We run our own inspection rooms for machine shops, and we need a new bridge-type coordinate measuring machine to fill them: 200 a year. We operate these machines ourselves and our own technicians repair them, so one person with hand tools should be able to change any drive or guide part within half a shift. I'd like few kinds of spares and no greasing round. The job is ordinary machined parts, touched with a probe by joystick or by program.

It has to measure 500 x 600 x 400 mm (across, front to back, up), take a 180 kg workpiece, let parts 600 mm wide pass under the bridge, and travel at 250 mm/s. Length error should stay within 5 microns anywhere in that volume, tested to ISO 10360-2, with readings no coarser than 1 micron. The rooms are held at 20 ± 2 °C. The place for each machine is 1.4 m wide, 1.5 m deep and 2.5 m high, and our lifting gear stops at 750 kg. Operators stand or perch on a stool, so put the table top between 650 and 850 mm and leave some room for knees.

It must take our probe heads, which have a 14 mm shank and weigh up to 1 kg with probe, and our fixtures, which use M8 screws. We qualify on a 25 mm sphere. Each place has a 230 V socket good for 500 W, and clean dry air at 0.5 MPa through a 6 mm hose, of which you can have 40 litres a minute. If power or air fails, everything stops and the probe must not drop on the part. There has to be an emergency stop within reach of the joystick, and no finger should get at anything that pinches.

---

**What has to move, and how hard**

Five microns is the hard number, so the load cases are about deflection and heat more than strength. There are three: 180 kg on the table, the carriage anywhere along the beam, and a full stop from 250 mm/s. I estimate the moving masses at 41 kg for the bridge, 21 kg for the carriage and 5 kg for the ram. With a 1 kg probe head, the front-to-back axis (Y) moves 68 kg.

**Move the bridge, not the workpiece**

A fixed bridge over a moving table is stiffer. But an 800 mm table travelling 600 mm sweeps 1.4 m before any covers, in a place 1.5 m deep. It would also move about 330 kg, and with 136 N of drive force that takes 0.25²/(2 x 0.41) = 76 mm to stop. The moving bridge stops in 0.25²/(2 x 2.0) = 16 mm. After the limit switch's 0.5 mm lag, 18 mm of overtravel leaves about 6 ms to react, so that must be proved or the overtravel lengthened.

The table is granite, 1,028 x 1,086 x 140 mm, on three jacks with rubber pads. Three more jacks stand 2 mm clear of it against tipping. A 180 kg part at mid-span bends it by 1,766 x 740³/(48 x 50,000 x 2.48e8) = 1.2 microns. Another 60 mm of stone would add 187 kg and break the 750 kg limit.

**Guides that need no grease**

Ball rails need greasing, and their friction changes sign at every reversal. Air pads avoid both, at the price of air. There are 28 pads in four diameters: 60, 50, 40 and 28 mm. Each has a bought 0.12 mm sapphire orifice and an estimated flow of 0.4 l/min.

Seventeen pads sit on rigid ball studs and set the geometry. The other eleven are pressed by disc springs with 210 N. A stack compressed 0.5 mm has a rate of 420 N/mm, so 10 microns of variation in the guide changes the load by only 4 N.

The Y rail is cut from the same granite block, and its flanks are undercut by 15°. Pads on the flanks both steer the bridge and hold it down. The ram's axis lies 191 mm ahead of the saddle's centre, almost in line with the front lift pad, 190 mm ahead.

**The beam and its two legs**

The beam is a 90 mm square 6061 tube with 10 mm walls. The loaded carriage at mid-span bends it by 265 x 872³/(48 x 69,000 x 3.47e6) = 15 microns. That repeats, so it can be mapped out. Without the second leg the same beam would drop about 80 microns at the right end of travel. Solid granite of equal stiffness would weigh about 21 kg against 9 kg.

The wide left leg fixes the beam with four M8 screws and two dowels. One dowel sits in a slot, so the distance between them stays free. The slender right leg only carries weight, on one 50 mm pad.

**One drive, used three times**

A 0.18 N m servo straight on a 15-tooth pulley of 75 mm per turn would push with 14 N and need 160 mm to reach speed. A 20-to-100-tooth belt stage gives 0.18 x 5 x 0.9 x 2π/0.075 = 68 N, and twice that briefly. At 250 mm/s the motor turns at 1,000 rpm of its 3,000. A ball screw of 5 mm lead would need all 3,000 and a different screw for each axis. The scales sit on the guides, so belt stretch does not enter the reading.

The wheel's shaft runs in two 6000 bearings and the idler in two 688s. On X, the belt's pull goes into a separate spar behind the beam. The spar is bolted rigidly at the left and hung on a 1.5 mm sheet link at the right. Warmed by 5 K it grows about 0.11 mm, and the link gives way instead of the guide.

**A ram that cannot fall**

An air cylinder of 16 mm bore inside the ram carries its weight: 49 N over 173 mm² needs 0.28 MPa. Piston and rod seal by clearance alone, so there is no rubbing seal to stick or wear. I estimate the leak at 12 l/min. A spring-applied lock grips the rod with 180 N when its air is vented, against 59 N of ram and probe head.

**Keeping heat out of the reading**

An aluminium guide grows 11.5 microns per kelvin over 500 mm. The glass scales are therefore fixed at one point and float on elastic tape elsewhere. Thermometers on granite, beam and ram correct the rest. The read heads resolve 0.5 micron.

**Making 200 a year**

- Saddle, wide leg and carriage are sand-cast A356 with at least 1.2° draft, milled on their seats. The carriage from solid would start as a billet of nearly 60 kg.
- Beam, ram, slender leg, spar and tower are extrusions. Beam and ram are ground on their ways.
- Panels are 1.5 mm sheet, laser-cut and folded at an inside radius of 1.5 mm, except for the cabinet's round corners.
- The 899 mm tall ram cover is two vacuum-formed ABS shells, since an injection mould that size does not pay at this volume. The smaller motor cover and joystick case are moulded, with 1° draft.
- Pads, at 5,600 a year, are turned from bar, hard anodised and lapped. Their grooves are cut 0.12 mm deep, and the coat leaves 0.06.
- The stand is sawn and welded S235 tube.

Granite, motors, belts, scales, valves, roll-up covers, probe, stylus and sphere are bought.

**Leads and hoses**

They run in a hanging loop beside the granite, up inside the wide leg, through a cable chain behind the beam, and in a second hanging loop to the top of the ram. Clamps hold each loop at both ends. The stop button and two air-pressure switches are in series with a self-holding relay. When it drops, the amplifiers short all three motors while they have 24 V, the ram lock closes and the pads keep what air there is. Still to be added to the model are a monitor in that circuit that opens below 18 V, and a relay contact on each amplifier board that keeps the motors shorted without power.

**Building and repairing it**

The order is stand, electrics and air set, granite, saddle with wide leg, Y drive, beam with slender leg, carriage, spar and X drive, ram, tower, Z drive and balance, cables, then covers and probe. Carriage pads and hoses are fitted on the bench. Each drive unit comes off with two M6 screws once its belt is slack, and one spare unit fits all axes. Only the long belts differ.

**Check against the brief**

- Measuring volume: met, 500 x 600 x 400 mm. With the standard probe stack the stylus works from 10 to 410 mm above the table.
- 600 mm parts: met, about 700 mm clear between cabinet wall and slender leg.
- 180 kg workpiece: met; with all 694 kg of stone, part and bridge on one jack, its bearer sees 6,808 x 857/(4 x 9,990) = 146 MPa of 235. 1 kg probe head: met, 59 N/173 mm² = 0.34 MPa of the regulator's 0.4. 250 mm/s: met, at 1,000 of 3,000 rpm.
- 1 micron reading: met, 0.5 micron. 5 micron error: to be tested, after error mapping.
- Rooms at 20 ± 2 °C: open. Over 500 mm a steel part grows 11.5 microns in 2 K, and the model still needs a thermometer for the part.
- Place: met, about 1,225 wide, 1,350 deep with the leads behind, and 2,264 high.
- Mass: met on an estimate of 605 to 650 kg; to be weighed.
- Table height: met, 750 mm. Knee room: open. The recess is only 105 mm deep, because the stand is behind it; is that enough on your stools, or must the stand's front move back?
- 14 mm shank, M8 fixtures, 25 mm sphere: met, by a 14 H7 socket, 12 M8 inserts and a sphere on a post.
- Air: 28 x 0.4 + 12 = 23 l/min of 40 estimated, but not yet shown: a piston and rod lying to one side can leak 2.5 times as much, 41 in all, so their play must shrink and the leak be measured. Power: met in normal running, as three amplifiers at 3 A and 2 A of logic take 264 W at 24 V. At its 6 A limit and 1,000 rpm each motor takes 98 W: 0.36 x 105 = 38 W of work and 4 x (72 - 57) = 60 W of heat, scaled up from its rated load. With the logic that is 3 x 98 + 48 = 342 W, or about 400 W from the socket if the supply is 85% efficient; short peaks are to be tested.
- Ram held without power or air: met, 180 N against 59 N; how far it slips before the lock closes is to be tested. X and Y have no brake, and without 24 V the amplifiers can't short their motors, so relay contacts must close when power goes; until the model has them, both axes coast into their buffers. A motor gives 0.18/3 = 0.06 N m per ampere, and 15 W of heat at 3 A means 1.7 ohm. At 250 mm/s it makes 0.06 x 105 = 6.3 V, which drives 3.7 A through the short and brakes with 0.06 x 3.7 x 5 x 2π/0.075 = 93 N. That force fades with the speed, so the bridge runs on about 68 x 0.25²/93 = 46 mm, or into its buffer; how far both axes really run on after a power failure is to be tested too. Emergency stop: met, on the joystick box, about 100 mm from the stick.
- Few kinds of spares: met for the drives, with one unit for all axes; the pads still come in four sizes. No greasing: met. Half-shift repairs: to be tested for drives and pads, missed for the Y rail, which is one piece with the granite. A bolted-on rail would give up the single lapped block, so a question to you: may a damaged rail wait for a new granite and your lifting gear?
- Finger safety: missed. A finger still reaches the X belt through its housing's slot, which is 25 mm high. A band that travels with the carriage must close the slot, too stiff for a finger to press on to the belt. A straight strip would stand out nearly 300 mm past the housing at either end of travel, so the band has to wind up. Where it does so and what guides its edges must be worked out, and its drag on the carriage has to be tested. The model below still lacks this band, and the machine can't be released without it.

Other weak spots remain. The bridge is driven at one side only, so a hard stop with the carriage at the right uses up nearly all the preload of the flank pads. Before release those pads must be set further apart, or the stop made softer with more overtravel. Pad loads and damping are calculated, and the first pads must be tried for groove depth and air hammer. The base junction board leaves five of its ten sockets unused.

design.py (build123d, millimetres) builds the pieces and their assembly, and ends with product, the parts list, where each made piece names the folder of its shop programs. Part 1 of 5:

FILE: design.py
"""Moving-bridge coordinate measuring machine on air bearings, 500 x 600 x 400."""

import math
from collections import defaultdict
from contextlib import contextmanager
from typing import NamedTuple

from build123d import *


X, Y, Z = Vector(1, 0, 0), Vector(0, 1, 0), Vector(0, 0, 1)

# Axes: where each slide stands, its measuring travel from there, and the overtravel in which it brakes past a limit switch
CARRIAGE_X, BRIDGE_Y, RAM_Z = 440, 615, 1356
TRAVEL = {"x": (0, 500), "y": (-350, 250), "z": (-373, 27)}
OVERTRAVEL = {"x": 10, "y": 18, "z": 5}
X_RANGE, Y_RANGE, Z_RANGE = ((low - OVERTRAVEL[axis], high + OVERTRAVEL[axis]) for axis, (low, high) in TRAVEL.items())

# Sheet metal, castings and mouldings
SHEET, BEND_R, SEAM = 1.5, 1.5, 0.5
SETBACK = SHEET + BEND_R
EDGE_BREAK, OPEN_GIRTH = 0.3, 160  # outlines, windows and vents are broken; smaller holes lie under a head or a bezel
DRAFT, CAST_FILLET = 1.2, 3
MOULD_WALL, MOULD_DRAFT, SHUT_OFF_DRAFT = 3, 1, 4
MOULD_LEAN = math.tan(math.radians(MOULD_DRAFT))

# Cabinet and skirts
WIDTH, DEPTH, HEM_Z, SKIRT_TOP, SKIRT_LIP = 1220, 1130, 20, 745, 19
MID_Y = DEPTH / 2
CAB_W, CAB_FRONT, CAB_TOP, CAB_R, CAB_RETURN = 365, -80, 865, 20, 10
PANEL_TOP, PANEL_LEDGE, CAP_Z = 607, 20, 615
WINDOW = (83, 323, 290, 543)
PLUG_AT, PLUG_D = (189, 787), 28
SLOT_X, SLOT_Y = (192, 352), 10
BAND_X, BAND_W, BAND_T = 266, 180, 0.1  # the band runs on under both edges of the slot
BAND_ROOM = 2  # under the covers, where each roll grows as it winds up
KNEE_X, KNEE_TOP, KNEE_DEPTH, KNEE_SPLAY, KNEE_BACK_TOP = (450, 1025), 555, 105, 50, 390

# Granite
TABLE_Z, GRANITE_T, GRANITE_X, GRANITE_Y = 750, 140, (170, 1198), (22, 1108)
RAIL_X, RAIL_W, RAIL_TOP, DOVETAIL = 272, 67, 805, 15  # the undercut flanks hold the bridge down
INSERT_D, INSERT_L, INSERT_PITCH, SPHERE_INSERT = 16, 28, 225, (730, 630)
INSERTS = [(SPHERE_INSERT[0] + i * INSERT_PITCH, SPHERE_INSERT[1] + j * INSERT_PITCH) for i in (-1, 0, 1) for j in (-2, -1, 0, 1)]

# Stand and cabinet frame
TUBE, TUBE_WALL, BAR, BAR_WALL, NUT_PLATE, NUT_PLATE_T = 60, 3, 25, 2, 58, 16
LEG_Z, STAND_TOP, RAIL_ZS = 72, 560, (130, 530)
LEG_XS = (SHEET + BAR + TUBE / 2, WIDTH - SHEET - TUBE / 2)
LEG_YS = (KNEE_DEPTH + SHEET + TUBE / 2, DEPTH - KNEE_DEPTH - SHEET - TUBE / 2)
BEARER_XS, JACK_YS, JACK_PAD_T, JACK_RECESS = (380, 1120), [MID_Y + k * 365 for k in (-1, 0, 1)], 6, 10
SUPPORTS = [(BEARER_XS[k % 2], y) for k, y in enumerate(JACK_YS)]
POST_XS = (SHEET + 1.5 * BAR, CAB_W - SHEET - BAR / 2)
BAR_Y = CAB_FRONT + SHEET + BAR / 2
POST_Y = BAR_Y + BAR
FRAME_TOP = CAB_TOP - SHEET
BAND_Z = FRAME_TOP - BAND_ROOM
CAP_BAR_ZS = (CAP_Z + SHEET + BAR / 2, FRAME_TOP - BAR / 2)
PANEL_BAR_ZS, TRAY_BAR_Z = (52.5, 587.5), 274.5
LONG_RAIL_ZS = (*RAIL_ZS, FRAME_TOP - BAR / 2)
STIFFENER_X = 150

# Panel screws
END_SCREW_XS, TOP_SCREW_XS = (77, 311), (STIFFENER_X, 290)
SIDE_SCREW_YS = [MID_Y + k * 370 for k in (-1.5, -0.5, 0.5, 1.5)]
SKIRT_SCREW_ZS, GUARD_SCREW_ZS, CORNER_SCREW_Y = (80, 390, 700), (775, 835), 16
KNEE_SCREW_XS, SHELF_SCREW_XS = (560, 915), (120, 320)

# Air bearings. At 0.4 MPa on this film the pads carry 430, 300, 195 and 98 N, and 2.2 times that before they touch; each takes 0.4 l/min
FILM, PAD_T, PAD_ROOM, WALL = 0.006, 14, 17, 12
LARGE_PAD, BROAD_PAD, MEDIUM_PAD, SMALL_PAD = 60, 50, 40, 28
BALL_R, BALL_Z, STUD_END, PORT_Z, SPANNER_ROOM = 4, 12, 38, 5, 28
NUT_SEAT = PAD_ROOM + WALL

# Bridge
SADDLE_Z, SADDLE_W, SADDLE_L, SADDLE_T, CHEEK_H = RAIL_TOP + PAD_ROOM, 166, 436, 18, 68
NECK_X, NECK_Y, NECK_END, Y_PAD_SPAN, FLANK_Z = 69, 110, 143, 190, -42.5
FOOT_Z, LEG_WALL, LEG_R = 870, 6, 18
LEG_FOOT, LEG_HEAD = (-112, 83, -175, 175), (-80, 70, -120, 164)  # x0, x1, y0, y1 about the saddle
BEAM, BEAM_WALL, BEAM_X, BEAM_Y, BEAM_Z = 90, 10, (172, 1180), 545, 1440
HEAD_Z = BEAM_Z - BEAM / 2
LEG_H, NECK_H = HEAD_Z - FOOT_Z, FOOT_Z - SADDLE_Z
SLIM_X, SLIM_W, SLIM_WALL, SLIM_Z = 1110, 80, 4, TABLE_Z + NUT_SEAT
HOUSING_Y, HOUSING_TOP, HOUSING_X, HOUSING_LIP_Z, SHIELD_Z = (645, 775), 1580, 245, 1545, (1466, 1520)
MOTOR_COVER_X, MOTOR_COVER_BACK, MOTOR_COVER_KNEE = 113, 850, 1497
SPAR_X, SPAR_TOP, SPAR_WALL, SPAR_FLOOR, SPAR_SCREW_Z = 205, 1488.5, 10, 5, 1414
HOUSING_SCREW_XS, SHIELD_SCREW_XS, SHIELD_SCREW_Z = (280, 580, 880, 1180), (330, 690, 1050), 1476
LIMIT_LEADS = ((190, 1432), (1204, 1430))

# Carriage and ram; the carriage's pieces are measured from the beam's centre line
CARRIAGE_L, SKIRT_DROP, X_PAD_SPAN, BOX_TOP, BOSS_TOP, Z_PAD_LEVELS = 330, -40, 120, 190, 85, (-22, 168)
RAM, RAM_WALL, RAM_L = 60, 8, 677
TUNNEL, SHAFT = BEAM / 2 + PAD_ROOM, RAM / 2 + PAD_ROOM  # half widths of the ways for beam and ram
RAM_Y = -(TUNNEL + WALL + SHAFT)
WING_Y, WING_Z = (-95, 91), (-35, 135)
HOOD_W, HOOD_T, HOOD_Z, HOOD_NOSE, HOOD_SHOULDER, HOOD_BACK, HOOD_FACET, HOOD_DRAFT = 180, 2.8, (-75, 824), -210, -185, 55, 38, 3.5
STRAP_W, STRAP_T, STRAP_Z = 60, 1.5, (-40, 775)
HOOD_SEAM, ROOF_STRAP_W, ROOF_STRAP_Y = 2, 30, -180  # the seam has room for the scatter of two trimmed rims
REAR_COVER_Y, REAR_COVER_Z = (40, 175), (144, 810)
HOOD_IN = HOOD_W / 2 - HOOD_T
TOWER_Y, TOWER_FLANGE, TOWER_WALL, TOWER_TOP, PLATE_T, HEAD_T, BEZEL_T = (-54, 93), 38, 10, 775, 8, 10, 10
COVER_BAR, COVER_BAR_ZS = 12, (430, 740)
HEAD_SCREW_YS, BEZEL_SCREW_YS, WING_SCREW_YS = (-110, 20), (-160, -105), (-30, 30)
ADAPTER_W, ADAPTER_D, ADAPTER_T, ADAPTER_NECK, ADAPTER_H, SHANK_D = 80, 66, 32, 30, 52, 14

# Joystick box and reference sphere
JOYBOX_AT, JOYBOX_W, JOYBOX_L, JOYBOX_H, JOYBOX_R = (972, 250), 150, 190, 60, 40
JOYSTICK_AT, STOP_BUTTON_AT, KEYPAD_AT, JOYBOX_SCREWS = (0, -42), (38, 48), (-28, 42), (52, 72)
SPHERE_D, SPHERE_POST_X, SPHERE_BASE_T, SPHERE_POST_H = 25, 50, 16, 145

PITCH = {2: 0.4, 3: 0.5, 4: 0.7, 5: 0.8, 6: 1, 8: 1.25, 10: 1.5, 16: 2}
CLEARANCE = {3: 3.4, 4: 4.5, 5: 5.5, 6: 6.6, 8: 9}


# ---------------------------------------------------------------- features

def frame(at, z=Z, x=None):
    """A place with its own z, and x, along the given ways."""
    return Location(Plane(origin=at, z_dir=z, x_dir=x if x is not None else (X if abs(z.X) < 0.9 else Y)))


def corners(x, y):
    return [(i * x, j * y) for i in (-1, 1) for j in (-1, 1)]


def rect(x0, x1, y0, y1, r=0):
    return [(x0, y0, r), (x1, y0, r), (x1, y1, r), (x0, y1, r)]


def outline(points):
    """A sketch through (u, v) or (u, v, corner radius)."""
    with BuildSketch() as sketch:
        with BuildLine():
            Polyline(*[p[:2] for p in points], close=True)
        make_face()
        for u, v, *radius in points:
            if any(radius):
                fillet(sketch.vertices().sort_by_distance((u, v, 0))[0], radius[0])
    face = sketch.sketch.face()
    return face if face.normal_at().Z > 0 else -face


def prism(plane, points, length, taper=0, mode=Mode.ADD):
    face = plane * outline(points)
    extrude(face if length > 0 else -face, abs(length), taper=taper, mode=mode)


def block(x0, x1, y0, y1, z0, z1, r=0, mode=Mode.ADD):
    prism(Plane.XY.offset(z0), rect(x0, x1, y0, y1, r), z1 - z0, mode=mode)


def boss(d, at, along, length, mode=Mode.ADD):
    with Locations(frame(at, along)):
        Cylinder(d / 2, length, align=(Align.CENTER, Align.CENTER, Align.MIN), mode=mode)


def hexagon(across, z, length, mode=Mode.ADD):
    r = across / math.sqrt(3)
    prism(Plane.XY.offset(z), [(r * math.cos(k * math.pi / 3), r * math.sin(k * math.pi / 3)) for k in range(6)], length, mode=mode)


def turned(profile, place=Location(), mode=Mode.ADD):
    """Revolves (radius, z) points about the z axis of a place."""
    revolve(place * (Plane.XZ * outline(profile)), Axis.Z.located(place), mode=mode)


def square_tube(plane, size, wall, length, r):
    prism(plane, rect(-size / 2, size / 2, -size / 2, size / 2, r), length)
    inner = size / 2 - wall
    prism(plane, rect(-inner, inner, -inner, inner, max(r - wall, 0)), length, mode=Mode.SUBTRACT)


def fold(plane, a, b, angle, r=BEND_R):
    """Bends the sheet on from the edge a to b, toward its left; gives the plane of the next flat."""
    start, end, up = plane.from_local_coords(a), plane.from_local_coords(b), plane.z_dir
    along = (end - start).normalized()
    centre = start + up * (SHEET + r if angle > 0 else -r)
    section = Face(Wire.make_polygon([start, end, end + up * SHEET, start + up * SHEET]))
    revolve(section, Axis(centre, along * math.copysign(1, angle)), abs(angle))
    hinge = Axis((0, 0, 0), along)
    return Plane(centre + (start - centre).rotate(hinge, angle), along, up.rotate(hinge, angle))


def flange(plane, a, b, angle, length, r=BEND_R):
    flat = fold(plane, a, b, angle, r)
    prism(flat, rect(0, math.dist(a, b), 0, length), SHEET)
    return flat


def break_edges(panel, size):
    """Chamfers a panel's outline and its large openings on both sides; the blank is brushed to this before it is bent."""
    if not size:
        return
    skins = panel.faces().filter_by(lambda face: 2 * face.area / face.outer_wire().length > SHEET)
    rims = [(edge, face) for face in skins for wire in face.wires() if wire.length > OPEN_GIRTH for edge in wire.edges()]
    cuts = [(edge, face) for edge, face in rims if edge.length > 2 * SETBACK and sum(edge.is_same(other) for other, _ in rims) == 1]
    wedge = outline([(size, 0), (0, size), (-size, 0), (0, -size)])
    add([sweep(Plane(edge @ 0, face.normal_at(edge @ 0), edge % 0) * wedge, edge, mode=Mode.PRIVATE) for edge, face in cuts], mode=Mode.SUBTRACT)


class Holes(NamedTuple):
    """A pattern of like holes, each entered at its point."""
    d: float
    depth: float
    into: Vector
    points: list
    blind: bool = False
    pitch: float = 0        # tapped
    reamed: bool = False
    seat: tuple = ()        # counterbore or spot face: diameter, depth
    sink: float = 0         # countersink's diameter

    @property
    def drill(self):
        return round(self.d - self.pitch, 2) if self.pitch else round(self.d - 0.2, 1) if self.reamed else self.d

    @property
    def drill_depth(self):
        return self.depth + (3 * self.pitch + self.reamed) * self.blind


def tapped(size, depth, into, points, blind=True, pitch=None, **more):
    return Holes(size, depth, into, points, blind, pitch or PITCH[size], **more)


def clear(size, depth, into, points, **more):
    return Holes(CLEARANCE[size], depth, into, points, **more)


def stud_holes(into, points, spot=True):
    return tapped(10, WALL + 2, into, points, blind=False, pitch=1, seat=(SPANNER_ROOM, 0) if spot else ())


def bore(table):
    """Cuts all hole patterns of a piece."""
    for h in table.values():
        r, core = h.d / 2, h.drill / 2
        if h.seat:
            profile = [(0, -7), (h.seat[0] / 2, -7), (h.seat[0] / 2, h.seat[1]), (r, h.seat[1])]
        else:
            profile = [(0, 0), (h.sink / 2, 0), (r, h.sink / 2 - r)] if h.sink else [(0, 0), (r, 0)]
        profile.append((r, h.depth))
        if h.drill_depth > h.depth:
            profile += [(core, h.depth), (core, h.drill_depth)]
        profile.append((0, h.drill_depth + h.blind * core * math.tan(math.radians(20))))
        cutter = Solid.revolve(Plane.XZ * outline(profile), 360, Axis.Z)
        with Locations(*[frame(p, h.into) for p in h.points]):
            add(cutter, mode=Mode.SUBTRACT)


def xz(y):
    """The upright plane at y; it faces the front."""
    return Plane.XZ.offset(-y)


def mirrored(part, plane):
    with BuildPart() as piece:
        mirror(part, about=plane)
    return piece.part


# ---------------------------------------------------------------- cabinet and skirts

def make_guide_cover(edge_break=EDGE_BREAK):
    """Left side of the cabinet, and its top beside the slot for the leg."""
    y0, bend = CAB_FRONT + CAB_R + CAB_RETURN + SEAM, CAB_TOP - SETBACK
    end = [(SLOT_Y, bend), (SLOT_Y, bend - SHEET), (SLOT_Y - SHEET, bend - SHEET), (SLOT_Y - SHEET, CAB_TOP), (y0, CAB_TOP), (y0, HEM_Z)]
    with BuildPart() as piece:
        prism(Plane.YZ, end + [(DEPTH - y, z) for y, z in reversed(end)], SHEET)
        flange(Plane.YZ, (SLOT_Y, bend), (DEPTH - SLOT_Y, bend), 90, SLOT_X[0] - SETBACK)
        bore(dict(side=GUIDE_COVER_SCREWS))
        break_edges(piece.part, edge_break)
    return piece.part


GUIDE_COVER_SCREWS = clear(4, SHEET, X, [(0, y, z) for y in SIDE_SCREW_YS for z in RAIL_ZS])
LID_HOLES = dict(frame=clear(4, SHEET, -Z, [(x, BAR_Y, CAB_TOP) for x in TOP_SCREW_XS]), stiffener=clear(4, SHEET, -Z, [(STIFFENER_X, POST_Y, CAB_TOP)]))


def make_end_lid(edge_break=EDGE_BREAK):
    """The cabinet's top beyond the slot; it comes off for the band's roller and the limit switch."""
    inset = SHEET + SEAM
    with BuildPart() as piece:
        prism(Plane.XY.offset(FRAME_TOP), [(inset, CAB_FRONT + inset, CAB_R - inset), (CAB_W - inset, CAB_FRONT + inset, BEND_R),
                                           (CAB_W - inset, SLOT_Y - SHEET), (inset, SLOT_Y - SHEET)], SHEET)
        bore(LID_HOLES)
        break_edges(piece.part, edge_break)
    return piece.part


def end_screws(heights):
    return clear(4, SHEET, Y, [(x, CAB_FRONT, z) for x in END_SCREW_XS for z in heights])


def cabinet_end(z0, z1, screw_heights):
    """An end panel with the cabinet's round left corner."""
    face = xz(CAB_FRONT + SHEET)
    prism(face, rect(CAB_R, CAB_W - SETBACK, z0, z1), SHEET)
    flange(face, (CAB_R, z0), (CAB_R, z1), -90, CAB_RETURN, CAB_R - SHEET)
    flange(face, (CAB_W - SETBACK, z1), (CAB_W - SETBACK, z0), -90, BAR - BEND_R - SEAM)
    bore(dict(screws=end_screws(screw_heights)))


def make_end_cap(edge_break=EDGE_BREAK):
    with BuildPart() as piece:
        cabinet_end(CAP_Z, CAB_TOP, CAP_BAR_ZS)
        boss(PLUG_D, (PLUG_AT[0], CAB_FRONT, PLUG_AT[1]), Y, SHEET, Mode.SUBTRACT)
        break_edges(piece.part, edge_break)
    return piece.part


def lower_panel():
    """Its top is folded in as a ledge under the end cap."""
    top = PANEL_TOP - SETBACK
    cabinet_end(HEM_Z, top, PANEL_BAR_ZS)
    flange(xz(CAB_FRONT + SHEET), (CAB_R + SHEET, top), (CAB_W - SETBACK - SHEET, top), -90, PANEL_LEDGE - SETBACK)


def make_front_panel(edge_break=EDGE_BREAK):
    with BuildPart() as piece:
        lower_panel()
        prism(xz(CAB_FRONT + SHEET), rect(*WINDOW, 5), SHEET, mode=Mode.SUBTRACT)
        break_edges(piece.part, edge_break)
    return piece.part


INLET_AT, INLET_CUT, GLAND_XS, GLAND_Z, PANEL_EARTH_Z = (110, 200), (48, 28), (190, 240, 290), 230, 250


def make_rear_panel(edge_break=EDGE_BREAK):
    """Carries the mains inlet, the glands for air, joystick and computer, and the vents."""
    (x, z), (w, h) = INLET_AT, INLET_CUT
    with BuildPart() as piece:
        lower_panel()
        with BuildSketch(xz(CAB_FRONT + SHEET)):
            with Locations((x, z)):
                Rectangle(w, h)
            with Locations(*[(gland, GLAND_Z) for gland in GLAND_XS]):
                Circle(6.1)
            with Locations((x, PANEL_EARTH_Z)):
                Circle(2)
            with Locations((195, 460)), GridLocations(110, 16, 2, 8):
                SlotOverall(90, 5)
        extrude(amount=SHEET, mode=Mode.SUBTRACT)
        break_edges(piece.part, edge_break)
    return mirrored(piece.part, xz(MID_Y))


GUARD_SCREWS = clear(4, SHEET, -X, [(CAB_W, y, z) for y in (POST_Y, DEPTH - POST_Y) for z in GUARD_SCREW_ZS])


def make_guide_guard(edge_break=EDGE_BREAK):
    """The wall between guideway and table."""
    wall, y0, top = Plane.YZ.offset(CAB_W - SHEET), POST_Y - BAR / 2, CAB_TOP - SETBACK
    with BuildPart() as piece:
        prism(wall, rect(y0, DEPTH - y0, TABLE_Z + 1, top), SHEET)
        flange(wall, (SLOT_Y + SEAM, top), (DEPTH - SLOT_Y - SEAM, top), -90, CAB_W - SLOT_X[1] - SETBACK)
        bore(dict(screws=GUARD_SCREWS))
        break_edges(piece.part, edge_break)
    return piece.part


SKIRT_SCREWS = clear(4, SHEET, -X, [(CAB_W, POST_Y, z) for z in SKIRT_SCREW_ZS])
SKIRT_NUTS = Holes(5.4, SHEET, X, [(WIDTH - 2 * SHEET, CORNER_SCREW_Y, z) for z in SKIRT_SCREW_ZS])


def skirt():
    face, x0, x1, top = xz(SHEET), CAB_W + BEND_R, WIDTH - SHEET - SETBACK, SKIRT_TOP - SETBACK
    prism(face, rect(x0, x1, HEM_Z, top), SHEET)
    flange(face, (x0 + 1, top), (WIDTH - SKIRT_LIP - SEAM, top), -90, SKIRT_LIP - SETBACK)
    flange(face, (x0, HEM_Z), (x0, top), 90, BAR / 2 - POST_Y - BEND_R)
    flange(face, (x1, top), (x1, HEM_Z), -90, 25)
    bore(dict(screws=SKIRT_SCREWS, nuts=SKIRT_NUTS))


def make_front_skirt(edge_break=EDGE_BREAK):
    with BuildPart() as piece:
        skirt()
        prism(xz(SHEET), rect(*KNEE_X, 0, KNEE_TOP), SHEET, mode=Mode.SUBTRACT)
        break_edges(piece.part, edge_break)
    return piece.part


def make_rear_skirt(edge_break=EDGE_BREAK):
    with BuildPart() as piece:
        skirt()
        break_edges(piece.part, edge_break)
    return mirrored(piece.part, xz(MID_Y))


SIDE_SKIRT_HOLES = dict(legs=clear(4, SHEET, -X, [(WIDTH, y, z) for y in LEG_YS for z in RAIL_ZS]),
                        corners=clear(4, SHEET, -X, [(WIDTH, y, z) for y in (CORNER_SCREW_Y, DEPTH - CORNER_SCREW_Y) for z in SKIRT_SCREW_ZS]))


def make_side_skirt(edge_break=EDGE_BREAK):
    wall, top = Plane.YZ.offset(WIDTH - SHEET), SKIRT_TOP - SETBACK
    with BuildPart() as piece:
        prism(wall, rect(0, DEPTH, HEM_Z, top), SHEET)
        flange(wall, (0, top), (DEPTH, top), -90, SKIRT_LIP - SETBACK)
        bore(SIDE_SKIRT_HOLES)
        break_edges(piece.part, edge_break)
    return piece.part


KNEE_SCREWS = clear(4, SHEET, Y, [(x, KNEE_DEPTH, RAIL_ZS[0]) for x in KNEE_SCREW_XS])


def make_knee_panel(edge_break=EDGE_BREAK):
    """Back, splayed sides and sloping roof of the knee recess."""
    back, reach, rise = xz(KNEE_DEPTH + SHEET), KNEE_DEPTH - SHEET, KNEE_TOP - KNEE_BACK_TOP
    x0, x1, height = KNEE_X[0] + KNEE_SPLAY, KNEE_X[1] - KNEE_SPLAY, KNEE_BACK_TOP - HEM_Z
    splay, slope = (round(math.degrees(math.atan2(reach, run))) for run in (KNEE_SPLAY, rise))
    side, roof = ((reach - BEND_R * (1 - math.cos(math.radians(a)))) / math.sin(math.radians(a)) for a in (splay, slope))
    with BuildPart() as piece:
        prism(back, rect(x0, x1, HEM_Z, KNEE_BACK_TOP), SHEET)
        prism(fold(back, (x0, HEM_Z), (x0, KNEE_BACK_TOP), splay), [(0, 0), (height, 0), (height + rise, side), (0, side)], SHEET)
        prism(fold(back, (x1, KNEE_BACK_TOP), (x1, HEM_Z), splay), [(0, 0), (height, 0), (height, side), (-rise, side)], SHEET)
        span = x1 - x0 - 2 * SEAM
        prism(fold(back, (x0 + SEAM, KNEE_BACK_TOP), (x1 - SEAM, KNEE_BACK_TOP), slope), [(0, 0), (span, 0), (span + KNEE_SPLAY, roof), (-KNEE_SPLAY, roof)], SHEET)
        bore(dict(screws=KNEE_SCREWS))
        break_edges(piece.part, edge_break)
    return piece.part


# ---------------------------------------------------------------- bridge

NECK_SCREWS = [(x, y + k) for x, y in corners(NECK_X, NECK_Y) for k in (-16, 16)]
NECK_DOWELS = [(NECK_X, -NECK_Y), (NECK_X, NECK_Y)]
BEAM_BOLTS, BEAM_DOWELS, OUTRIGGER_X = [(x, y) for x in (213, 263) for y in (-22, 22)], (238, 320), 292
SLIM_BOLTS = corners(29, 29)
FLOOR_WINDOW, HEAD_WINDOW = (-92, 46, -64, 64), (0, 55, 88, 148)  # cable ways
LEG_ENDS, DOWEL_SEAT, DOWEL_DEPTH = 20, 5.98, 11  # thickness of floor and head, the dowels' press fit, and their room in the floor
DOWEL_SLOT, DOWEL_LEAD = (8, 6.02), 0.3  # length and width for an ISO 2338 pin 6 m6, and its lead-in
WIDE_LEG_HOLES = dict(
    saddle=tapped(6, 14, Z, [(x, y, 0) for x, y in NECK_SCREWS]),
    saddle_dowel=Holes(6, DOWEL_DEPTH, Z, [(*NECK_DOWELS[0], 0)], blind=True, reamed=True, sink=6 + 2 * DOWEL_LEAD),
    beam=tapped(8, 20, -Z, [(x - RAIL_X, BEAM_Y - BRIDGE_Y + y, LEG_H) for x, y in BEAM_BOLTS], blind=False),
    head_fixture=clear(6, LEG_ENDS, -Z, [(x, y, LEG_H) for x in (-34, 34) for y in (-52, 52)]),
    floor_fixture=clear(6, LEG_ENDS, Z, [(x, y, 0) for x in (10, 45) for y in (98, 138)]),
    hose=Holes(9, LEG_ENDS, -Z, [(OUTRIGGER_X - RAIL_X, BEAM_Y - BRIDGE_Y, LEG_H)]),
    beam_dowels=Holes(DOWEL_SEAT, 12, -Z, [(x - RAIL_X, BEAM_Y - BRIDGE_Y, LEG_H) for x in BEAM_DOWELS], blind=True, reamed=True))


def dowel_slot(at, along, depth):
    """The second dowel of a pair stands in a slot that points at the first: it sets the angle and leaves their distance free."""
    (length, width), mouth = DOWEL_SLOT, Plane(at, along, Z)
    for lead, reach, taper in ((0, depth, 0), (DOWEL_LEAD, DOWEL_LEAD, 45)):
        with BuildSketch(mouth) as slot:
            SlotOverall(length + 2 * lead, width + 2 * lead)
        extrude(slot.sketch, reach, taper=taper, mode=Mode.SUBTRACT)


def leg_loft(z0, z1, inset=0, mode=Mode.ADD):
    sections = []
    for z in (z0, z1):
        sizes = [a + (b - a) * z / LEG_H + way * inset for a, b, way in zip(LEG_FOOT, LEG_HEAD, (1, -1, 1, -1))]
        sections.append(Plane.XY.offset(z) * outline(rect(*sizes, LEG_R - inset)))
    loft(sections, ruled=True, mode=mode)


def leg_room(past=0):
    """The hollow of the wide leg with its two cable ways."""
    with BuildPart() as room:
        leg_loft(LEG_ENDS, LEG_H - LEG_ENDS, LEG_WALL)
        fillet(room.edges().group_by(Axis.Z)[0] + room.edges().group_by(Axis.Z)[-1], CAST_FILLET)
        block(*FLOOR_WINDOW, -past, LEG_ENDS + 5, 12)
        block(*HEAD_WINDOW, LEG_H - LEG_ENDS - 5, LEG_H + past, 8)
    return room.part


def make_wide_leg():
    with BuildPart() as piece:
        leg_loft(0, LEG_H)
        add(leg_room(), mode=Mode.SUBTRACT)
        bore(WIDE_LEG_HOLES)
        dowel_slot((*NECK_DOWELS[1], 0), Y, DOWEL_DEPTH)
    return piece.part


SLIM_L = HEAD_Z - SLIM_Z
SLIM_WINDOW = (-19, 19, -10, 40, 6)
SLENDER_LEG_HOLES = dict(foot=tapped(6, 16, Z, [(x, y, 0) for x, y in SLIM_BOLTS]), head=tapped(6, 18, -Z, [(x, y, SLIM_L) for x, y in SLIM_BOLTS]))


def make_slender_leg():
    """An extrusion with a screw rib in each corner; the pad's stud and locknut are reached through a window at the back."""
    w, d, rib = SLIM_W / 2 - SLIM_WALL, BEAM / 2 - SLIM_WALL, 23
    quarter = [(w, rib, 3), (rib, rib, 5), (rib, d, 3)]
    half = quarter + [(-x, y, r) for x, y, r in reversed(quarter)]
    with BuildPart() as piece:
        block(-SLIM_W / 2, SLIM_W / 2, -BEAM / 2, BEAM / 2, 0, SLIM_L, 8)
        prism(Plane.XY, half + [(-x, -y, r) for x, y, r in half], SLIM_L, mode=Mode.SUBTRACT)
        prism(xz(BEAM / 2), rect(*SLIM_WINDOW), SLIM_WALL, mode=Mode.SUBTRACT)
        bore(SLENDER_LEG_HOLES)
    return piece.part


BUFFER_L, STOP_L, STOP_W, STOP_H, STOP_BOLTS, STOP_Z = 25, 34, 50, 35, (8, 26), -5
SPAR_GAP = HOUSING_Y[0] - BEAM_Y - BEAM / 2
X_STOP_FACES = [CARRIAGE_X + end + way * (CARRIAGE_L / 2 + BUFFER_L) for end, way in zip(X_RANGE, (-1, 1))]
X_STOP_BOLTS = [face + way * u for face, way in zip(X_STOP_FACES, (-1, 1)) for u in STOP_BOLTS]
BEAM_CAP_SCREWS = [way * (BEAM - BEAM_WALL) / 2 for way in (-1, 1)]
BEAM_HOLES = dict(
    wide_leg=clear(8, BEAM_WALL, Z, [(x, y, -BEAM / 2) for x, y in BEAM_BOLTS]),
    slender_leg=clear(6, BEAM_WALL, Z, [(SLIM_X + x, y, -BEAM / 2) for x, y in SLIM_BOLTS]),
    dowel=Holes(6, BEAM_WALL, Z, [(BEAM_DOWELS[0], 0, -BEAM / 2)], reamed=True, sink=6 + 2 * DOWEL_LEAD),
    hose=Holes(9, BEAM_WALL, Z, [(x, 0, -BEAM / 2) for x in (OUTRIGGER_X, SLIM_X)]),
    wide_access=Holes(14, BEAM_WALL, -Z, [(x, y, BEAM / 2) for x, y in BEAM_BOLTS], sink=15),
    slender_access=Holes(11, BEAM_WALL, -Z, [(SLIM_X + x, y, BEAM / 2) for x, y in SLIM_BOLTS], sink=12),
    stops=tapped(6, BEAM_WALL, -Y, [(x, BEAM / 2, STOP_Z) for x in X_STOP_BOLTS], blind=False),
    left_cap=tapped(4, 9, X, [(BEAM_X[0], y, 0) for y in BEAM_CAP_SCREWS]),
    right_cap=tapped(4, 9, -X, [(BEAM_X[1], y, 0) for y in BEAM_CAP_SCREWS]))


def make_beam():
    """The X guide; all four faces are ways."""
    with BuildPart() as piece:
        square_tube(Plane.YZ.offset(BEAM_X[0]), BEAM, BEAM_WALL, BEAM_X[1] - BEAM_X[0], 1)
        bore(BEAM_HOLES)
        dowel_slot((BEAM_DOWELS[1], 0, -BEAM / 2), X, BEAM_WALL)
    return piece.part


SPAR_END_YS = (HOUSING_Y[0] + SPAR_WALL / 2, HOUSING_Y[1] - SPAR_WALL / 2)
COVER_POST_AT, COVER_POST_L = (315, HOUSING_Y[0] + 6), HOUSING_TOP - SHEET - SPAR_TOP  # props the cover's front edge
BEAM_COVER_HOLES = dict(
    post=clear(4, SHEET, -Z, [(*COVER_POST_AT, HOUSING_TOP)]),
    back=clear(4, SHEET, -Y, [(x, HOUSING_Y[1] + SHEET, SPAR_SCREW_Z) for x in HOUSING_SCREW_XS]),
    end=clear(4, SHEET, -X, [(WIDTH + SHEET, y, SPAR_SCREW_Z) for y in SPAR_END_YS]))


def make_beam_cover(edge_break=EDGE_BREAK):
    """Roof, back and right end of the X drive's housing."""
    roof, x0, x1 = Plane.XY.offset(HOUSING_TOP - SHEET), HOUSING_X + SEAM, WIDTH - BEND_R
    y0, y1, drop = HOUSING_Y[0] + BEND_R, HOUSING_Y[1] - BEND_R, HOUSING_TOP - HEAD_Z - 2 - SETBACK
    with BuildPart() as piece:
        prism(roof, rect(x0, x1, y0, y1), SHEET)
        flange(roof, (x1 - 1, y0), (x0, y0), -90, HOUSING_TOP - HOUSING_LIP_Z - SETBACK)
        flange(roof, (x0, y1), (x1 - 1, y1), -90, drop)
        flange(roof, (x1, y1), (x1, y0), -90, drop)
        bore(BEAM_COVER_HOLES)
        break_edges(piece.part, edge_break)
    return piece.part


MOTOR_COVER_FRONT, MOTOR_COVER_Z = HOUSING_Y[0] - MOULD_WALL - 1, HEAD_Z + 1
MOTOR_COVER_SCREWS = clear(4, MOULD_WALL, X, [(SPAR_X - MOULD_WALL, y, SPAR_SCREW_Z) for y in SPAR_END_YS])
MOTOR_COVER_HOLES = dict(front=clear(4, MOULD_WALL + 1, Y, [(SPAR_X + 20, MOTOR_COVER_FRONT + (HOUSING_X - SPAR_X - 23) * MOULD_LEAN, SHIELD_SCREW_Z)]),
                         lead=Holes(8, MOULD_WALL + 1, Y, [(x, MOTOR_COVER_FRONT, z) for x, z in LIMIT_LEADS[:1]]))


def motor_cover_body(inset):
    """The cover as a solid with its two screw wells; it narrows to the left, where the mould's cavity leaves."""
    left, top, bottom = MOTOR_COVER_X + inset, HOUSING_TOP - inset, MOTOR_COVER_Z + inset
    front, rear, lean = MOTOR_COVER_FRONT + inset, MOTOR_COVER_BACK - inset, (HOUSING_X - left) * MOULD_LEAN
    with BuildPart() as body:
        prism(xz(rear), [(HOUSING_X, bottom), (HOUSING_X, top), (left, top - lean, 6 - inset),
                         (left, MOTOR_COVER_KNEE - 12 + inset / 3, 70 - inset), (178 + inset / 2, bottom + lean / 2, 20 - inset)], rear - front)
        for y, way in ((front, -1), (rear, 1)):
            split(bisect_by=Plane((HOUSING_X, y, 0), z_dir=(-MOULD_LEAN, way, 0)), keep=Keep.BOTTOM)
        sides = body.faces().filter_by(lambda face: abs(face.normal_at().Y) > 0.99)
        fillet(sides.edges().filter_by(lambda edge: edge.center().X < HOUSING_X - 1), 4 - inset)
        for x, y, z in MOTOR_COVER_SCREWS.points:
            turned([(0, -inset), (4 + inset, -inset), (5 + inset, 60), (0, 60)], frame((x, y, z), -X), Mode.SUBTRACT)
    return body.part


def motor_cover_notch(past=1):
    """Room for the spar and its spacer. The mould's parting follows these edges, so they lean as steel that shuts on steel does."""
    spread = (HOUSING_X - SPAR_X) * math.tan(math.radians(SHUT_OFF_DRAFT))
    with BuildPart() as notch:
        loft([Plane.YZ.offset(x) * outline(rect(MOTOR_COVER_FRONT - past, HOUSING_Y[1] + room, HEAD_Z - past, BEAM_Z + STOP_Z + STOP_W / 2 + room))
              for x, room in ((SPAR_X, 1), (HOUSING_X, 1 + spread))], ruled=True)
    return notch.part


def motor_cover_moulding():
    with BuildPart() as moulding:
        add(motor_cover_body(0) - motor_cover_body(MOULD_WALL))
        block(SPAR_X - 25, HOUSING_X, HOUSING_Y[0] - 2, HOUSING_Y[0], SHIELD_SCREW_Z - 6, SHIELD_SCREW_Z + 6)
        add(motor_cover_notch(), mode=Mode.SUBTRACT)
        bore(dict(spar=MOTOR_COVER_SCREWS))
    return moulding.part


def make_motor_cover():
    """Overhangs the wide leg and hides the X reduction."""
    with BuildPart() as piece:
        add(motor_cover_moulding())
        bore(MOTOR_COVER_HOLES)
    return piece.part


def make_motor_cover_wall():
    """Bonded into the motor cover where that stands out behind the beam cover; its slots air the X motor."""
    inset = MOULD_WALL + 0.04
    plane = Plane.YZ.offset(HOUSING_X - MOULD_WALL)
    with BuildPart() as piece:
        prism(plane, rect(HOUSING_Y[1] + 2, MOTOR_COVER_BACK - inset, MOTOR_COVER_Z + inset, HOUSING_TOP - inset, 1.5), MOULD_WALL)
        with BuildSketch(plane), Locations(((HOUSING_Y[1] + MOTOR_COVER_BACK) / 2, (MOTOR_COVER_Z + HOUSING_TOP) / 2)), GridLocations(1, 14, 1, 11):
            SlotOverall(48, 5)
        extrude(amount=MOULD_WALL, mode=Mode.SUBTRACT)
    return piece.part


SHIELD_NOTCH_X = (350, 990)
SHIELD_SCREWS = clear(4, SHEET, Y, [(x, HOUSING_Y[0] - SHEET, SHIELD_SCREW_Z) for x in SHIELD_SCREW_XS])


def make_slot_shield(edge_break=EDGE_BREAK):
    """Keeps dust off the X belt and fingers off its pulleys; the carriage's tongue runs in the notch."""
    x0, x1, (low, sill), top = HOUSING_X + SEAM, WIDTH, SHIELD_Z, HOUSING_LIP_Z - SEAM
    left, right = SHIELD_NOTCH_X
    with BuildPart() as piece:
        prism(xz(HOUSING_Y[0]), [(x0, low, 2), (x1, low, 2), (x1, top), (right, top, 2), (right, sill, 4), (left, sill, 4), (left, top, 2), (x0, top)], SHEET)
        bore(dict(screws=SHIELD_SCREWS))
        break_edges(piece.part, edge_break)
    return piece.part


# ---------------------------------------------------------------- carriage covers

WING_SCREWS = clear(4, SHEET, X, [(-CARRIAGE_L / 2 - SHEET, y, TUNNEL + WALL / 2) for y in WING_SCREW_YS])


def make_left_wing():
    """Covers the end of the carriage; notched for beam, buffer and switch."""
    end, low, top = Plane.YZ.offset(-CARRIAGE_L / 2 - SHEET), WING_Z[0], WING_Z[1] - SETBACK
    front, rear, length, way = WING_Y[0] + SETBACK, WING_Y[1] - SETBACK, (CARRIAGE_L - HOOD_W) / 2 - BEND_R - 1, BEAM / 2 + 3
    with BuildPart() as piece:
        prism(end, [(front, low), (-way, low), (-way, way, 2), (way, way, 2), (way, 22), (78, 22, 2), (78, low), (rear, low), (rear, top), (front, top)], SHEET)
        flange(end, (front, low), (front, top), 90, length)
        flange(end, (rear, top), (rear, low), 90, length)
        flange(end, (front + SEAM, top), (rear - SEAM, top), 90, length)
        bore(dict(screws=WING_SCREWS))
    return piece.part


def make_right_wing():
    return mirrored(make_left_wing(), Plane.YZ)


HOOD_SCREWS = clear(4, HOOD_T, -X, [(HOOD_W / 2, y, TOWER_TOP + HEAD_T / 2) for y in HEAD_SCREW_YS] + [(HOOD_W / 2, y, -TUNNEL - BEZEL_T / 2) for y in BEZEL_SCREW_YS])
HOOD_NOTCH = (WING_Y[0] + 3, WING_Z[1] - 3)  # its front edge and its top
HOOD_LEAN = math.tan(math.radians(HOOD_DRAFT))


def hood_body(inset, past=0):
    """Half of the ram cover as a solid: bowed front, flat side, and a facet at the top of the bow."""
    side, nose, top, bottom = HOOD_W / 2 - inset, HOOD_NOSE + inset, HOOD_Z[1] - inset, HOOD_Z[0] - past
    crease = 0.3 * HOOD_W
    facet = Vector(HOOD_LEAN, -HOOD_FACET / 45, (HOOD_SHOULDER - HOOD_NOSE) / 45).normalized()
    with BuildPart() as body:
        prism(Plane.XY.offset(bottom), [(-past, nose - past * HOOD_LEAN), (crease - inset / 3, nose + crease * HOOD_LEAN, 90 - inset),
                                        (side, HOOD_SHOULDER + inset * 0.57, 12 - inset), (side, HOOD_BACK + past), (-past, HOOD_BACK + past)], top - bottom + 5)
        split(bisect_by=Plane((0, 0, top), z_dir=(HOOD_LEAN, 0, 1)), keep=Keep.BOTTOM)
        fillet(body.edges().filter_by(Axis.Y).group_by(Axis.X)[-1].sort_by(Axis.Z)[-1], 7 - inset)
        split(bisect_by=Plane(Vector(0, HOOD_NOSE, HOOD_Z[1] - HOOD_FACET) - facet * inset, z_dir=facet), keep=Keep.BOTTOM)
    return body.part


def make_right_hood_shell():
    with BuildPart() as piece:
        add(hood_body(0))
        add(hood_body(HOOD_T, 5), mode=Mode.SUBTRACT)
        split(bisect_by=Plane.YZ.offset(HOOD_SEAM / 2))
        prism(Plane.YZ, rect(HOOD_NOTCH[0], HOOD_BACK + 20, HOOD_Z[0] - 20, HOOD_NOTCH[1], 5), HOOD_W, mode=Mode.SUBTRACT)
        bore(dict(screws=HOOD_SCREWS))
    return piece.part


def make_left_hood_shell():
    return mirrored(make_right_hood_shell(), Plane.YZ)


def strap_section(width, apex):
    """A flat vee, at the angle at which the shells meet."""
    half, edge = width / 2, apex + width / 2 * HOOD_LEAN
    return [(-half, edge), (0, apex), (half, edge), (half, edge - STRAP_T), (0, apex - STRAP_T), (-half, edge - STRAP_T)]


def make_seam_strap():
    """Bonded over the seam; it makes the two shells one hood."""
    with BuildPart() as piece:
        prism(Plane.XY.offset(STRAP_Z[0]), strap_section(STRAP_W, HOOD_NOSE), STRAP_Z[1] - STRAP_Z[0])
    return piece.part


def make_roof_strap():
    """Bonded under the roof's seam with ABS cement; it keeps dust off the ram."""
    with BuildPart() as piece:
        prism(Plane((0, ROOF_STRAP_Y, HOOD_Z[1] - HOOD_T), X, Y), strap_section(ROOF_STRAP_W, STRAP_T), HOOD_BACK - ROOF_STRAP_Y)
    return piece.part


COVER_BAR_Y = TOWER_Y[1] + COVER_BAR / 2
REAR_COVER_HOLES = {way: clear(4, SHEET, X * -way, [(way * HOOD_IN, COVER_BAR_Y, z) for z in COVER_BAR_ZS]) for way in (-1, 1)}


def make_rear_cover(edge_break=EDGE_BREAK):
    back, half, low, top = xz(REAR_COVER_Y[1]), HOOD_IN - SETBACK, REAR_COVER_Z[0], REAR_COVER_Z[1] - SETBACK
    length = REAR_COVER_Y[1] - REAR_COVER_Y[0] - SETBACK
    with BuildPart() as piece:
        prism(back, rect(-half, half, low, top), SHEET)
        flange(back, (-half, low), (-half, top), 90, length)
        flange(back, (half, top), (half, low), 90, length)
        flange(back, (SEAM - half, top), (half - SEAM, top), 90, length)
        bore(REAR_COVER_HOLES)
        break_edges(piece.part, edge_break)
    return piece.part


# ---------------------------------------------------------------- probe, sphere and joystick box

RAM_SCREWS, THUMB_SCREW_Z = corners(25, 25), -42
HEAD_ADAPTER_HOLES = dict(
    ram=clear(4, ADAPTER_T, Z, [(x, y, -ADAPTER_T) for x, y in RAM_SCREWS], seat=(8, 12)),
    shank=Holes(SHANK_D, ADAPTER_H, Z, [(0, 0, -ADAPTER_H)], reamed=True, sink=SHANK_D + 1),  # 14 H7 socket for the probe head's shank
    thumb=tapped(6, 10, X, [(-ADAPTER_NECK / 2, 0, THUMB_SCREW_Z)], blind=False))


def make_head_adapter():
    with BuildPart() as piece:
        block(-ADAPTER_W / 2, ADAPTER_W / 2, -ADAPTER_D / 2, ADAPTER_D / 2, -ADAPTER_T, 0, 6)
        boss(ADAPTER_NECK, (0, 0, 0), -Z, ADAPTER_H)
        bore(HEAD_ADAPTER_HOLES)
    return piece.part


def make_thumb_screw():
    """Clamps the probe head's shank; its tip is at the origin."""
    with BuildPart() as piece:
        turned([(0, 0), (2.4, 0), (3, 0.6), (3, 25), (6, 25), (6, 30), (11, 34, 2), (11, 52, 4), (0, 52)])
    return piece.part


PROBE_HEAD_L, EXTENSION_L, PROBE_L, STYLUS_L = 38, 75, 38, 20


def make_probe_head():
    with BuildPart() as piece:
        shank = SHANK_D / 2 - 0.01
        turned([(0, 40), (shank - 1, 40), (shank, 39), (shank, 0), (15, 0), (18, -3), (18, 6 - PROBE_HEAD_L, 10), (8, -PROBE_HEAD_L), (0, -PROBE_HEAD_L)])
        boss(8, (0, 0, -PROBE_HEAD_L), Z, 8, Mode.SUBTRACT)
    return piece.part


def make_probe_extension():
    with BuildPart() as piece:
        turned([(0, 6), (4, 6), (4, 0), (6.5, 0), (6.5, -EXTENSION_L), (4, -EXTENSION_L), (4, 8 - EXTENSION_L), (0, 8 - EXTENSION_L)])
    return piece.part


def make_probe():
    with BuildPart() as piece:
        turned([(0, 6), (4, 6), (4, 0), (6.6, 0), (6.6, -17), (6, -17.5), (6.6, -18), (6.6, 4 - PROBE_L), (3, -PROBE_L), (1, -PROBE_L), (1, 4 - PROBE_L), (0, 4 - PROBE_L)])
    return piece.part


def make_stylus():
    with BuildPart() as piece:
        turned([(0, 3), (1, 3), (1, 0), (1.5, 0), (1.5, -3), (0.75, -5), (0.75, 2 - STYLUS_L), (0, 2 - STYLUS_L)])
        with Locations((0, 0, 2 - STYLUS_L)):
            Sphere(2)
    return piece.part


SPHERE_BASE_HOLES = dict(knob=clear(8, SPHERE_BASE_T, -Z, [(0, 0, SPHERE_BASE_T)]), post=tapped(8, SPHERE_BASE_T, -Z, [(SPHERE_POST_X, 0, SPHERE_BASE_T)], blind=False))


def make_sphere_base():
    with BuildPart() as piece:
        block(-26, 104, -28, 28, 0, SPHERE_BASE_T, 24)
        bore(SPHERE_BASE_HOLES)
    return piece.part


SPHERE_POST_HOLES = dict(sphere=tapped(6, 12, -Z, [(0, 0, SPHERE_POST_H)]))
SPHERE_POST_STUD = 14


def make_sphere_post():
    with BuildPart() as piece:
        turned([(0, -SPHERE_POST_STUD), (3, -SPHERE_POST_STUD), (4, 1 - SPHERE_POST_STUD), (4, -3), (3, -3), (3, 0), (11, 0),
                (11, SPHERE_POST_H - 25), (7, SPHERE_POST_H), (0, SPHERE_POST_H)])
        bore(SPHERE_POST_HOLES)
    return piece.part


def make_reference_sphere():
    with BuildPart() as piece:
        turned([(0, -10), (3, -10), (3, 0), (6, 0), (6, 5), (4, 10), (4, 25), (0, 25)])
        with Locations((0, 0, 30)):
            Sphere(SPHERE_D / 2)
    return piece.part


def make_clamp_knob():
    with BuildPart() as piece:
        turned([(0, -30), (4, -30), (4, 0), (11, 0), (11, 12), (24, 18, 3), (24, 34, 5), (0, 34)])
        with PolarLocations(28, 7):
            Cylinder(7, 80, mode=Mode.SUBTRACT)
    return piece.part


JOYBOX_FLOOR_Z, JOYBOX_FLOOR_T, JOYBOX_CABLE = 3, 8, (0, JOYBOX_L / 2, 27)
JOYBOX_FEET, RUBBER_FOOT, LONG_PILLAR = corners(61, 65), (12, 5), 35
JOYBOX_BOSS_Z = JOYBOX_FLOOR_Z + JOYBOX_FLOOR_T + LONG_PILLAR
JOYBOX_BOARD = Pos(-18, 18, JOYBOX_FLOOR_Z + JOYBOX_FLOOR_T)
JOYBOX_HOLES = dict(gland=Holes(12.3, MOULD_WALL + 1, -Y, [JOYBOX_CABLE]), pillars=tapped(3, 6, Z, [(x, y, JOYBOX_BOSS_Z) for x, y in corners(*JOYBOX_SCREWS)]))


def joybox_body(inset):
    w, l = JOYBOX_W / 2 - inset, JOYBOX_L / 2 - inset
    with BuildPart() as body:
        prism(Plane.XY, rect(-w, w, -l, l, JOYBOX_R - inset), JOYBOX_H - inset, MOULD_DRAFT)
        fillet(body.edges().group_by(Axis.Z)[-1], 5 - inset)
    return body.part


def joybox_moulding():
    with BuildPart() as moulding:
        add(joybox_body(0) - joybox_body(MOULD_WALL))
        for x, y in corners(*JOYBOX_SCREWS):
            turned([(1.15, JOYBOX_BOSS_Z), (3.6, JOYBOX_BOSS_Z), (3.8, JOYBOX_H - 1), (1, JOYBOX_H - 1)], Pos(x, y))
        bore(dict(controls=Holes(22.4, MOULD_WALL, -Z, [(*JOYSTICK_AT, JOYBOX_H), (*STOP_BUTTON_AT, JOYBOX_H)]), keypad=Holes(10, MOULD_WALL, -Z, [(*KEYPAD_AT, JOYBOX_H)])))
    return moulding.part


def make_joystick_case():
    with BuildPart() as piece:
        add(joybox_moulding())
        bore(JOYBOX_HOLES)
    return piece.part


JOYBOX_FLOOR_SCREWS = clear(3, JOYBOX_FLOOR_T, Z, [(x, y, JOYBOX_FLOOR_Z) for x, y in corners(*JOYBOX_SCREWS)])


def make_joystick_floor():
    """A thick steel plate, so that the box neither slides nor tips when the stick is pushed."""
    inset = MOULD_WALL + SEAM
    w, l = JOYBOX_W / 2 - inset, JOYBOX_L / 2 - inset
    with BuildPart() as piece:
        block(-w, w, -l, l, JOYBOX_FLOOR_Z, JOYBOX_FLOOR_Z + JOYBOX_FLOOR_T, JOYBOX_R - inset)
        bore(dict(screws=JOYBOX_FLOOR_SCREWS, board=board_taps(JOYSTICK_SIZE, JOYBOX_BOARD, JOYBOX_FLOOR_T)))
    return piece.part


def make_rubber_foot():
    d, h = RUBBER_FOOT
    with BuildPart() as piece:
        turned([(0, 0), (d / 2, 0), (d / 2 - 1, -h), (0, -h)])
    return piece.part


def make_joystick():
    with BuildPart() as piece:
        turned([(0, -35), (11, -35), (11, 0), (24, 0), (24, 5), (17, 11), (15, 18), (8, 24), (8, 30), (14, 34, 2), (15, 60, 6), (0, 60)])
    return piece.part


def make_stop_button():
    with BuildPart() as piece:
        turned([(0, -35), (11, -35), (11, 0), (14, 0), (14, 4), (9, 4), (9, 10), (15, 10), (15, 19, 5), (0, 19)])
    return piece.part


def make_ring_nut():
    with BuildPart() as piece:
        turned(rect(11, 14.5, 0, 5))
    return piece.part


def make_keypad():
    with BuildPart() as piece:
        block(-34, 34, -38, 38, 0, 1.5, 12)
        with Locations((0, 0, 2)), GridLocations(19, 17, 3, 4):
            Box(14, 12, 2)
    return piece.part


# ---------------------------------------------------------------- clamps at the ends of the three cable loops

LOOPS, LANE_PITCH, CABLE_CLAMP_H, CABLE_PINCH = {"X": (6, 6, 4, 7), "Y": (6, 6, 6, 7, 7, 4), "Z": (3, 4, 3, 4, 3)}, {"X": 8, "Y": 13, "Z": 6}, 11, 0.3
Y_ANCHOR = frame((SHEET + BAR, MID_Y, RAIL_ZS[1]), X, Y)


def lanes(axis):
    return [LANE_PITCH[axis] * (k - (len(LOOPS[axis]) - 1) / 2) for k in range(len(LOOPS[axis]))]


def cable_clamp_screws(axis):
    return clear(4, CABLE_CLAMP_H, -Z, [(way * (lanes(axis)[-1] + 9), 0, CABLE_CLAMP_H) for way in (-1, 1)])


def cable_clamp_taps(axis, place, depth, blind=False):
    return tapped(4, depth, -place.z_axis.direction, [tuple((place * Pos(x, y)).position) for x, y, _ in cable_clamp_screws(axis).points], blind)

def cable_clamp(axis):
    half = lanes(axis)[-1] + 14.5
    with BuildPart() as piece:
        block(-half, half, -6, 6, 0, CABLE_CLAMP_H)
        for x, d in zip(lanes(axis), LOOPS[axis]):
            prism(xz(6), rect(x - d / 2, x + d / 2, -d, d - CABLE_PINCH, 0.4 * d), 12, mode=Mode.SUBTRACT)
        bore(dict(screws=cable_clamp_screws(axis)))
    return piece.part


def make_x_cable_clamp():
    return cable_clamp("X")


def make_y_cable_clamp():
    return cable_clamp("Y")


def make_z_cable_clamp():
    return cable_clamp("Z")


CHAIN_Y, CHAIN_W, CHAIN_H, CHAIN_SIDE, CHAIN_END_L = 737, 44, 11, 6, 24
CHAIN_END_SCREWS = clear(3, CHAIN_H, -Z, [(0, way * (CHAIN_W - CHAIN_SIDE) / 2, CHAIN_H) for way in (-1, 1)])


def chain_end_taps(place, depth):
    return tapped(3, depth, -Z, [tuple((place * Pos(x, y)).position) for x, y, _ in CHAIN_END_SCREWS.points], blind=False)


def make_chain_end():
    """The first or last link of the X cable chain."""
    inner = CHAIN_W / 2 - CHAIN_SIDE
    with BuildPart() as piece:
        block(-CHAIN_END_L / 2, CHAIN_END_L / 2, -CHAIN_W / 2, CHAIN_W / 2, 0, CHAIN_H)
        block(-CHAIN_END_L, CHAIN_END_L, -inner, inner, 0, max(LOOPS["X"]) + 1.5, mode=Mode.SUBTRACT)
        bore(dict(screws=CHAIN_END_SCREWS))
    return piece.part


# ---------------------------------------------------------------- stand and cabinet frame

def frame_screws(into, points, wall=BAR_WALL):
    """Holes for countersunk M4 rivet nuts; like members are drilled alike, so some stay empty."""
    return Holes(6.1, wall, into, points, sink=8)


def tube_piece(plane, size, wall, length, holes):
    with BuildPart() as piece:
        square_tube(plane, size, wall, length, wall + 1)
        bore(holes)
    return piece.part


# Each member: the plane of its first end, size, wall, length, holes
STAND_LEG = (Plane.XY.offset(LEG_Z), TUBE, TUBE_WALL, STAND_TOP - LEG_Z, dict(skirt=frame_screws(-X, [(TUBE / 2, 0, z) for z in RAIL_ZS], TUBE_WALL)))
CROSS_RAIL = (Plane.YZ.offset(LEG_XS[0] + TUBE / 2), TUBE, TUBE_WALL, LEG_XS[1] - LEG_XS[0] - TUBE, dict(
    knee=frame_screws(Y, [(x, -TUBE / 2, 0) for x in KNEE_SCREW_XS], TUBE_WALL), shelf=frame_screws(-Z, [(x, 0, TUBE / 2) for x in SHELF_SCREW_XS], TUBE_WALL)))
BEARER = (Plane.ZX.offset(LEG_YS[0] + TUBE / 2), TUBE, TUBE_WALL, LEG_YS[1] - LEG_YS[0] - TUBE, dict(jacks=Holes(18, TUBE_WALL, -Z, [(0, y, TUBE / 2) for y in JACK_YS])))
LONG_RAIL = (Plane.ZX.offset(POST_Y - BAR / 2), BAR, BAR_WALL, DEPTH - 2 * POST_Y + BAR, dict(
    cover=frame_screws(X, [(-BAR / 2, y, 0) for y in SIDE_SCREW_YS]), cables=frame_screws(-X, [(BAR / 2, MID_Y + y, 0) for y, *_ in cable_clamp_screws("Y").points])))
CABINET_POST = (Plane.XY.offset(PANEL_BAR_ZS[0] - BAR / 2), BAR, BAR_WALL, FRAME_TOP - PANEL_BAR_ZS[0] + BAR / 2,
                dict(skirt=frame_screws(-X, [(BAR / 2, 0, z) for z in SKIRT_SCREW_ZS + GUARD_SCREW_ZS])))
CABINET_BAR = (Plane.YZ.offset(POST_XS[0] - BAR / 2), BAR, BAR_WALL, POST_XS[1] - POST_XS[0] + BAR - 3, dict(
    front=frame_screws(Y, [(x, -BAR / 2, 0) for x in END_SCREW_XS]), back=frame_screws(-Y, [(x, BAR / 2, 0) for x in END_SCREW_XS]),
    top=frame_screws(-Z, [(x, 0, BAR / 2) for x in TOP_SCREW_XS])))
STIFFENER_Y = POST_Y - 10
COVER_STIFFENER = (Plane.ZX.offset(STIFFENER_Y), BAR, BAR_WALL, DEPTH - 2 * STIFFENER_Y, dict(lids=frame_screws(-Z, [(0, y, BAR / 2) for y in (POST_Y, DEPTH - POST_Y)])))
CABINET_TIE = (Plane.ZX, BAR, BAR_WALL, LEG_YS[0] - TUBE / 2 - POST_Y - BAR / 2, dict(vent=Holes(4, BAR_WALL, Z, [(0, 60, -BAR / 2)])))


def make_stand_leg():
    return tube_piece(*STAND_LEG)


def make_cross_rail():
    return tube_piece(*CROSS_RAIL)


def make_bearer():
    return tube_piece(*BEARER)


def make_long_rail():
    return tube_piece(*LONG_RAIL)


def make_cabinet_post():
    return tube_piece(*CABINET_POST)


def make_cabinet_bar():
    return tube_piece(*CABINET_BAR)


def make_cover_stiffener():
    """Welded under the guide cover beside the slot, where an operator leans; its ends are screwed to the lids."""
    return tube_piece(*COVER_STIFFENER)


def make_cabinet_tie():
    return tube_piece(*CABINET_TIE)


NUT_PLATE_HOLES = dict(jack=tapped(16, NUT_PLATE_T, -Z, [(0, 0, NUT_PLATE_T)], blind=False))


def make_nut_plate():
    with BuildPart() as piece:
        block(-NUT_PLATE / 2, NUT_PLATE / 2, -NUT_PLATE / 2, NUT_PLATE / 2, 0, NUT_PLATE_T, 3)
        bore(NUT_PLATE_HOLES)
    return piece.part


FOOT_STEM = (32, 100)


def make_levelling_foot():
    with BuildPart() as piece:
        turned([(0, 0), (40, 0), (40, 6), (14, 20), (8, 20), (8, FOOT_STEM[1]), (0, FOOT_STEM[1])])
        hexagon(19, 20, FOOT_STEM[0] - 20)
    return piece.part


JACK_D, JACK_HEAD, JACK_L, JACK_FLATS = 50, 12, 60, 46


def make_jack():
    """Three carry the granite and locate it by its recesses; three more stand clear of it against tipping."""
    with BuildPart() as piece:
        turned([(0, 0), (JACK_D / 2, 0), (JACK_D / 2, -JACK_HEAD), (6.5, -JACK_HEAD), (6.5, -JACK_HEAD - 5), (8, -JACK_HEAD - 5), (8, 1.5 - JACK_L), (6.5, -JACK_L), (0, -JACK_L)])
        for way in (-1, 1):
            block(way * JACK_FLATS / 2, way * JACK_D, -JACK_D, JACK_D, -JACK_HEAD, 0, mode=Mode.SUBTRACT)
    return piece.part


def make_jack_pad():
    with BuildPart() as piece:
        boss(JACK_FLATS, (0, 0, 0), Z, JACK_PAD_T)
    return piece.part


# ---------------------------------------------------------------- belt drive, alike on all axes
# Its own frame: z rises from the mounting face, x runs along the belt toward the idler.

PINION_TEETH, WHEEL_TEETH, PULLEY_TEETH = 20, 100, 15
FINE_BELT, MAIN_BELT = (3, 0.38, 1.9, 1.25, 0.3), (5, 0.57, 3.2, 2.2, 0.45)  # HTD 3M and 5M: pitch, pitch line over the tips, groove width and depth, tip radius
FINE_BACK, MAIN_BACK, FINE_Z, BELT_Z = 1.2, 1.7, (3.5, 9.5), (42, 51)
MOTOR_Z, MOTOR_D, MOTOR_L, MOTOR_PILOT, MOTOR_SCREWS = 23, 40, 84, 17, corners(11, 11)
MOTOR_CENTRES, MOTOR_ANGLE, MOTOR_SLIDE = 100.7, 53, 2  # centres for a belt of 396, with 7.5 teeth in mesh; the motor slides in slots to tension it
MOTOR_AT = (MOTOR_CENTRES * math.cos(math.radians(MOTOR_ANGLE)), MOTOR_CENTRES * math.sin(math.radians(MOTOR_ANGLE)))
BLOCK_Z, DRIVE_BOLT_AT, SPACER_PITCH = (18, 38), (105, 57.5), 35
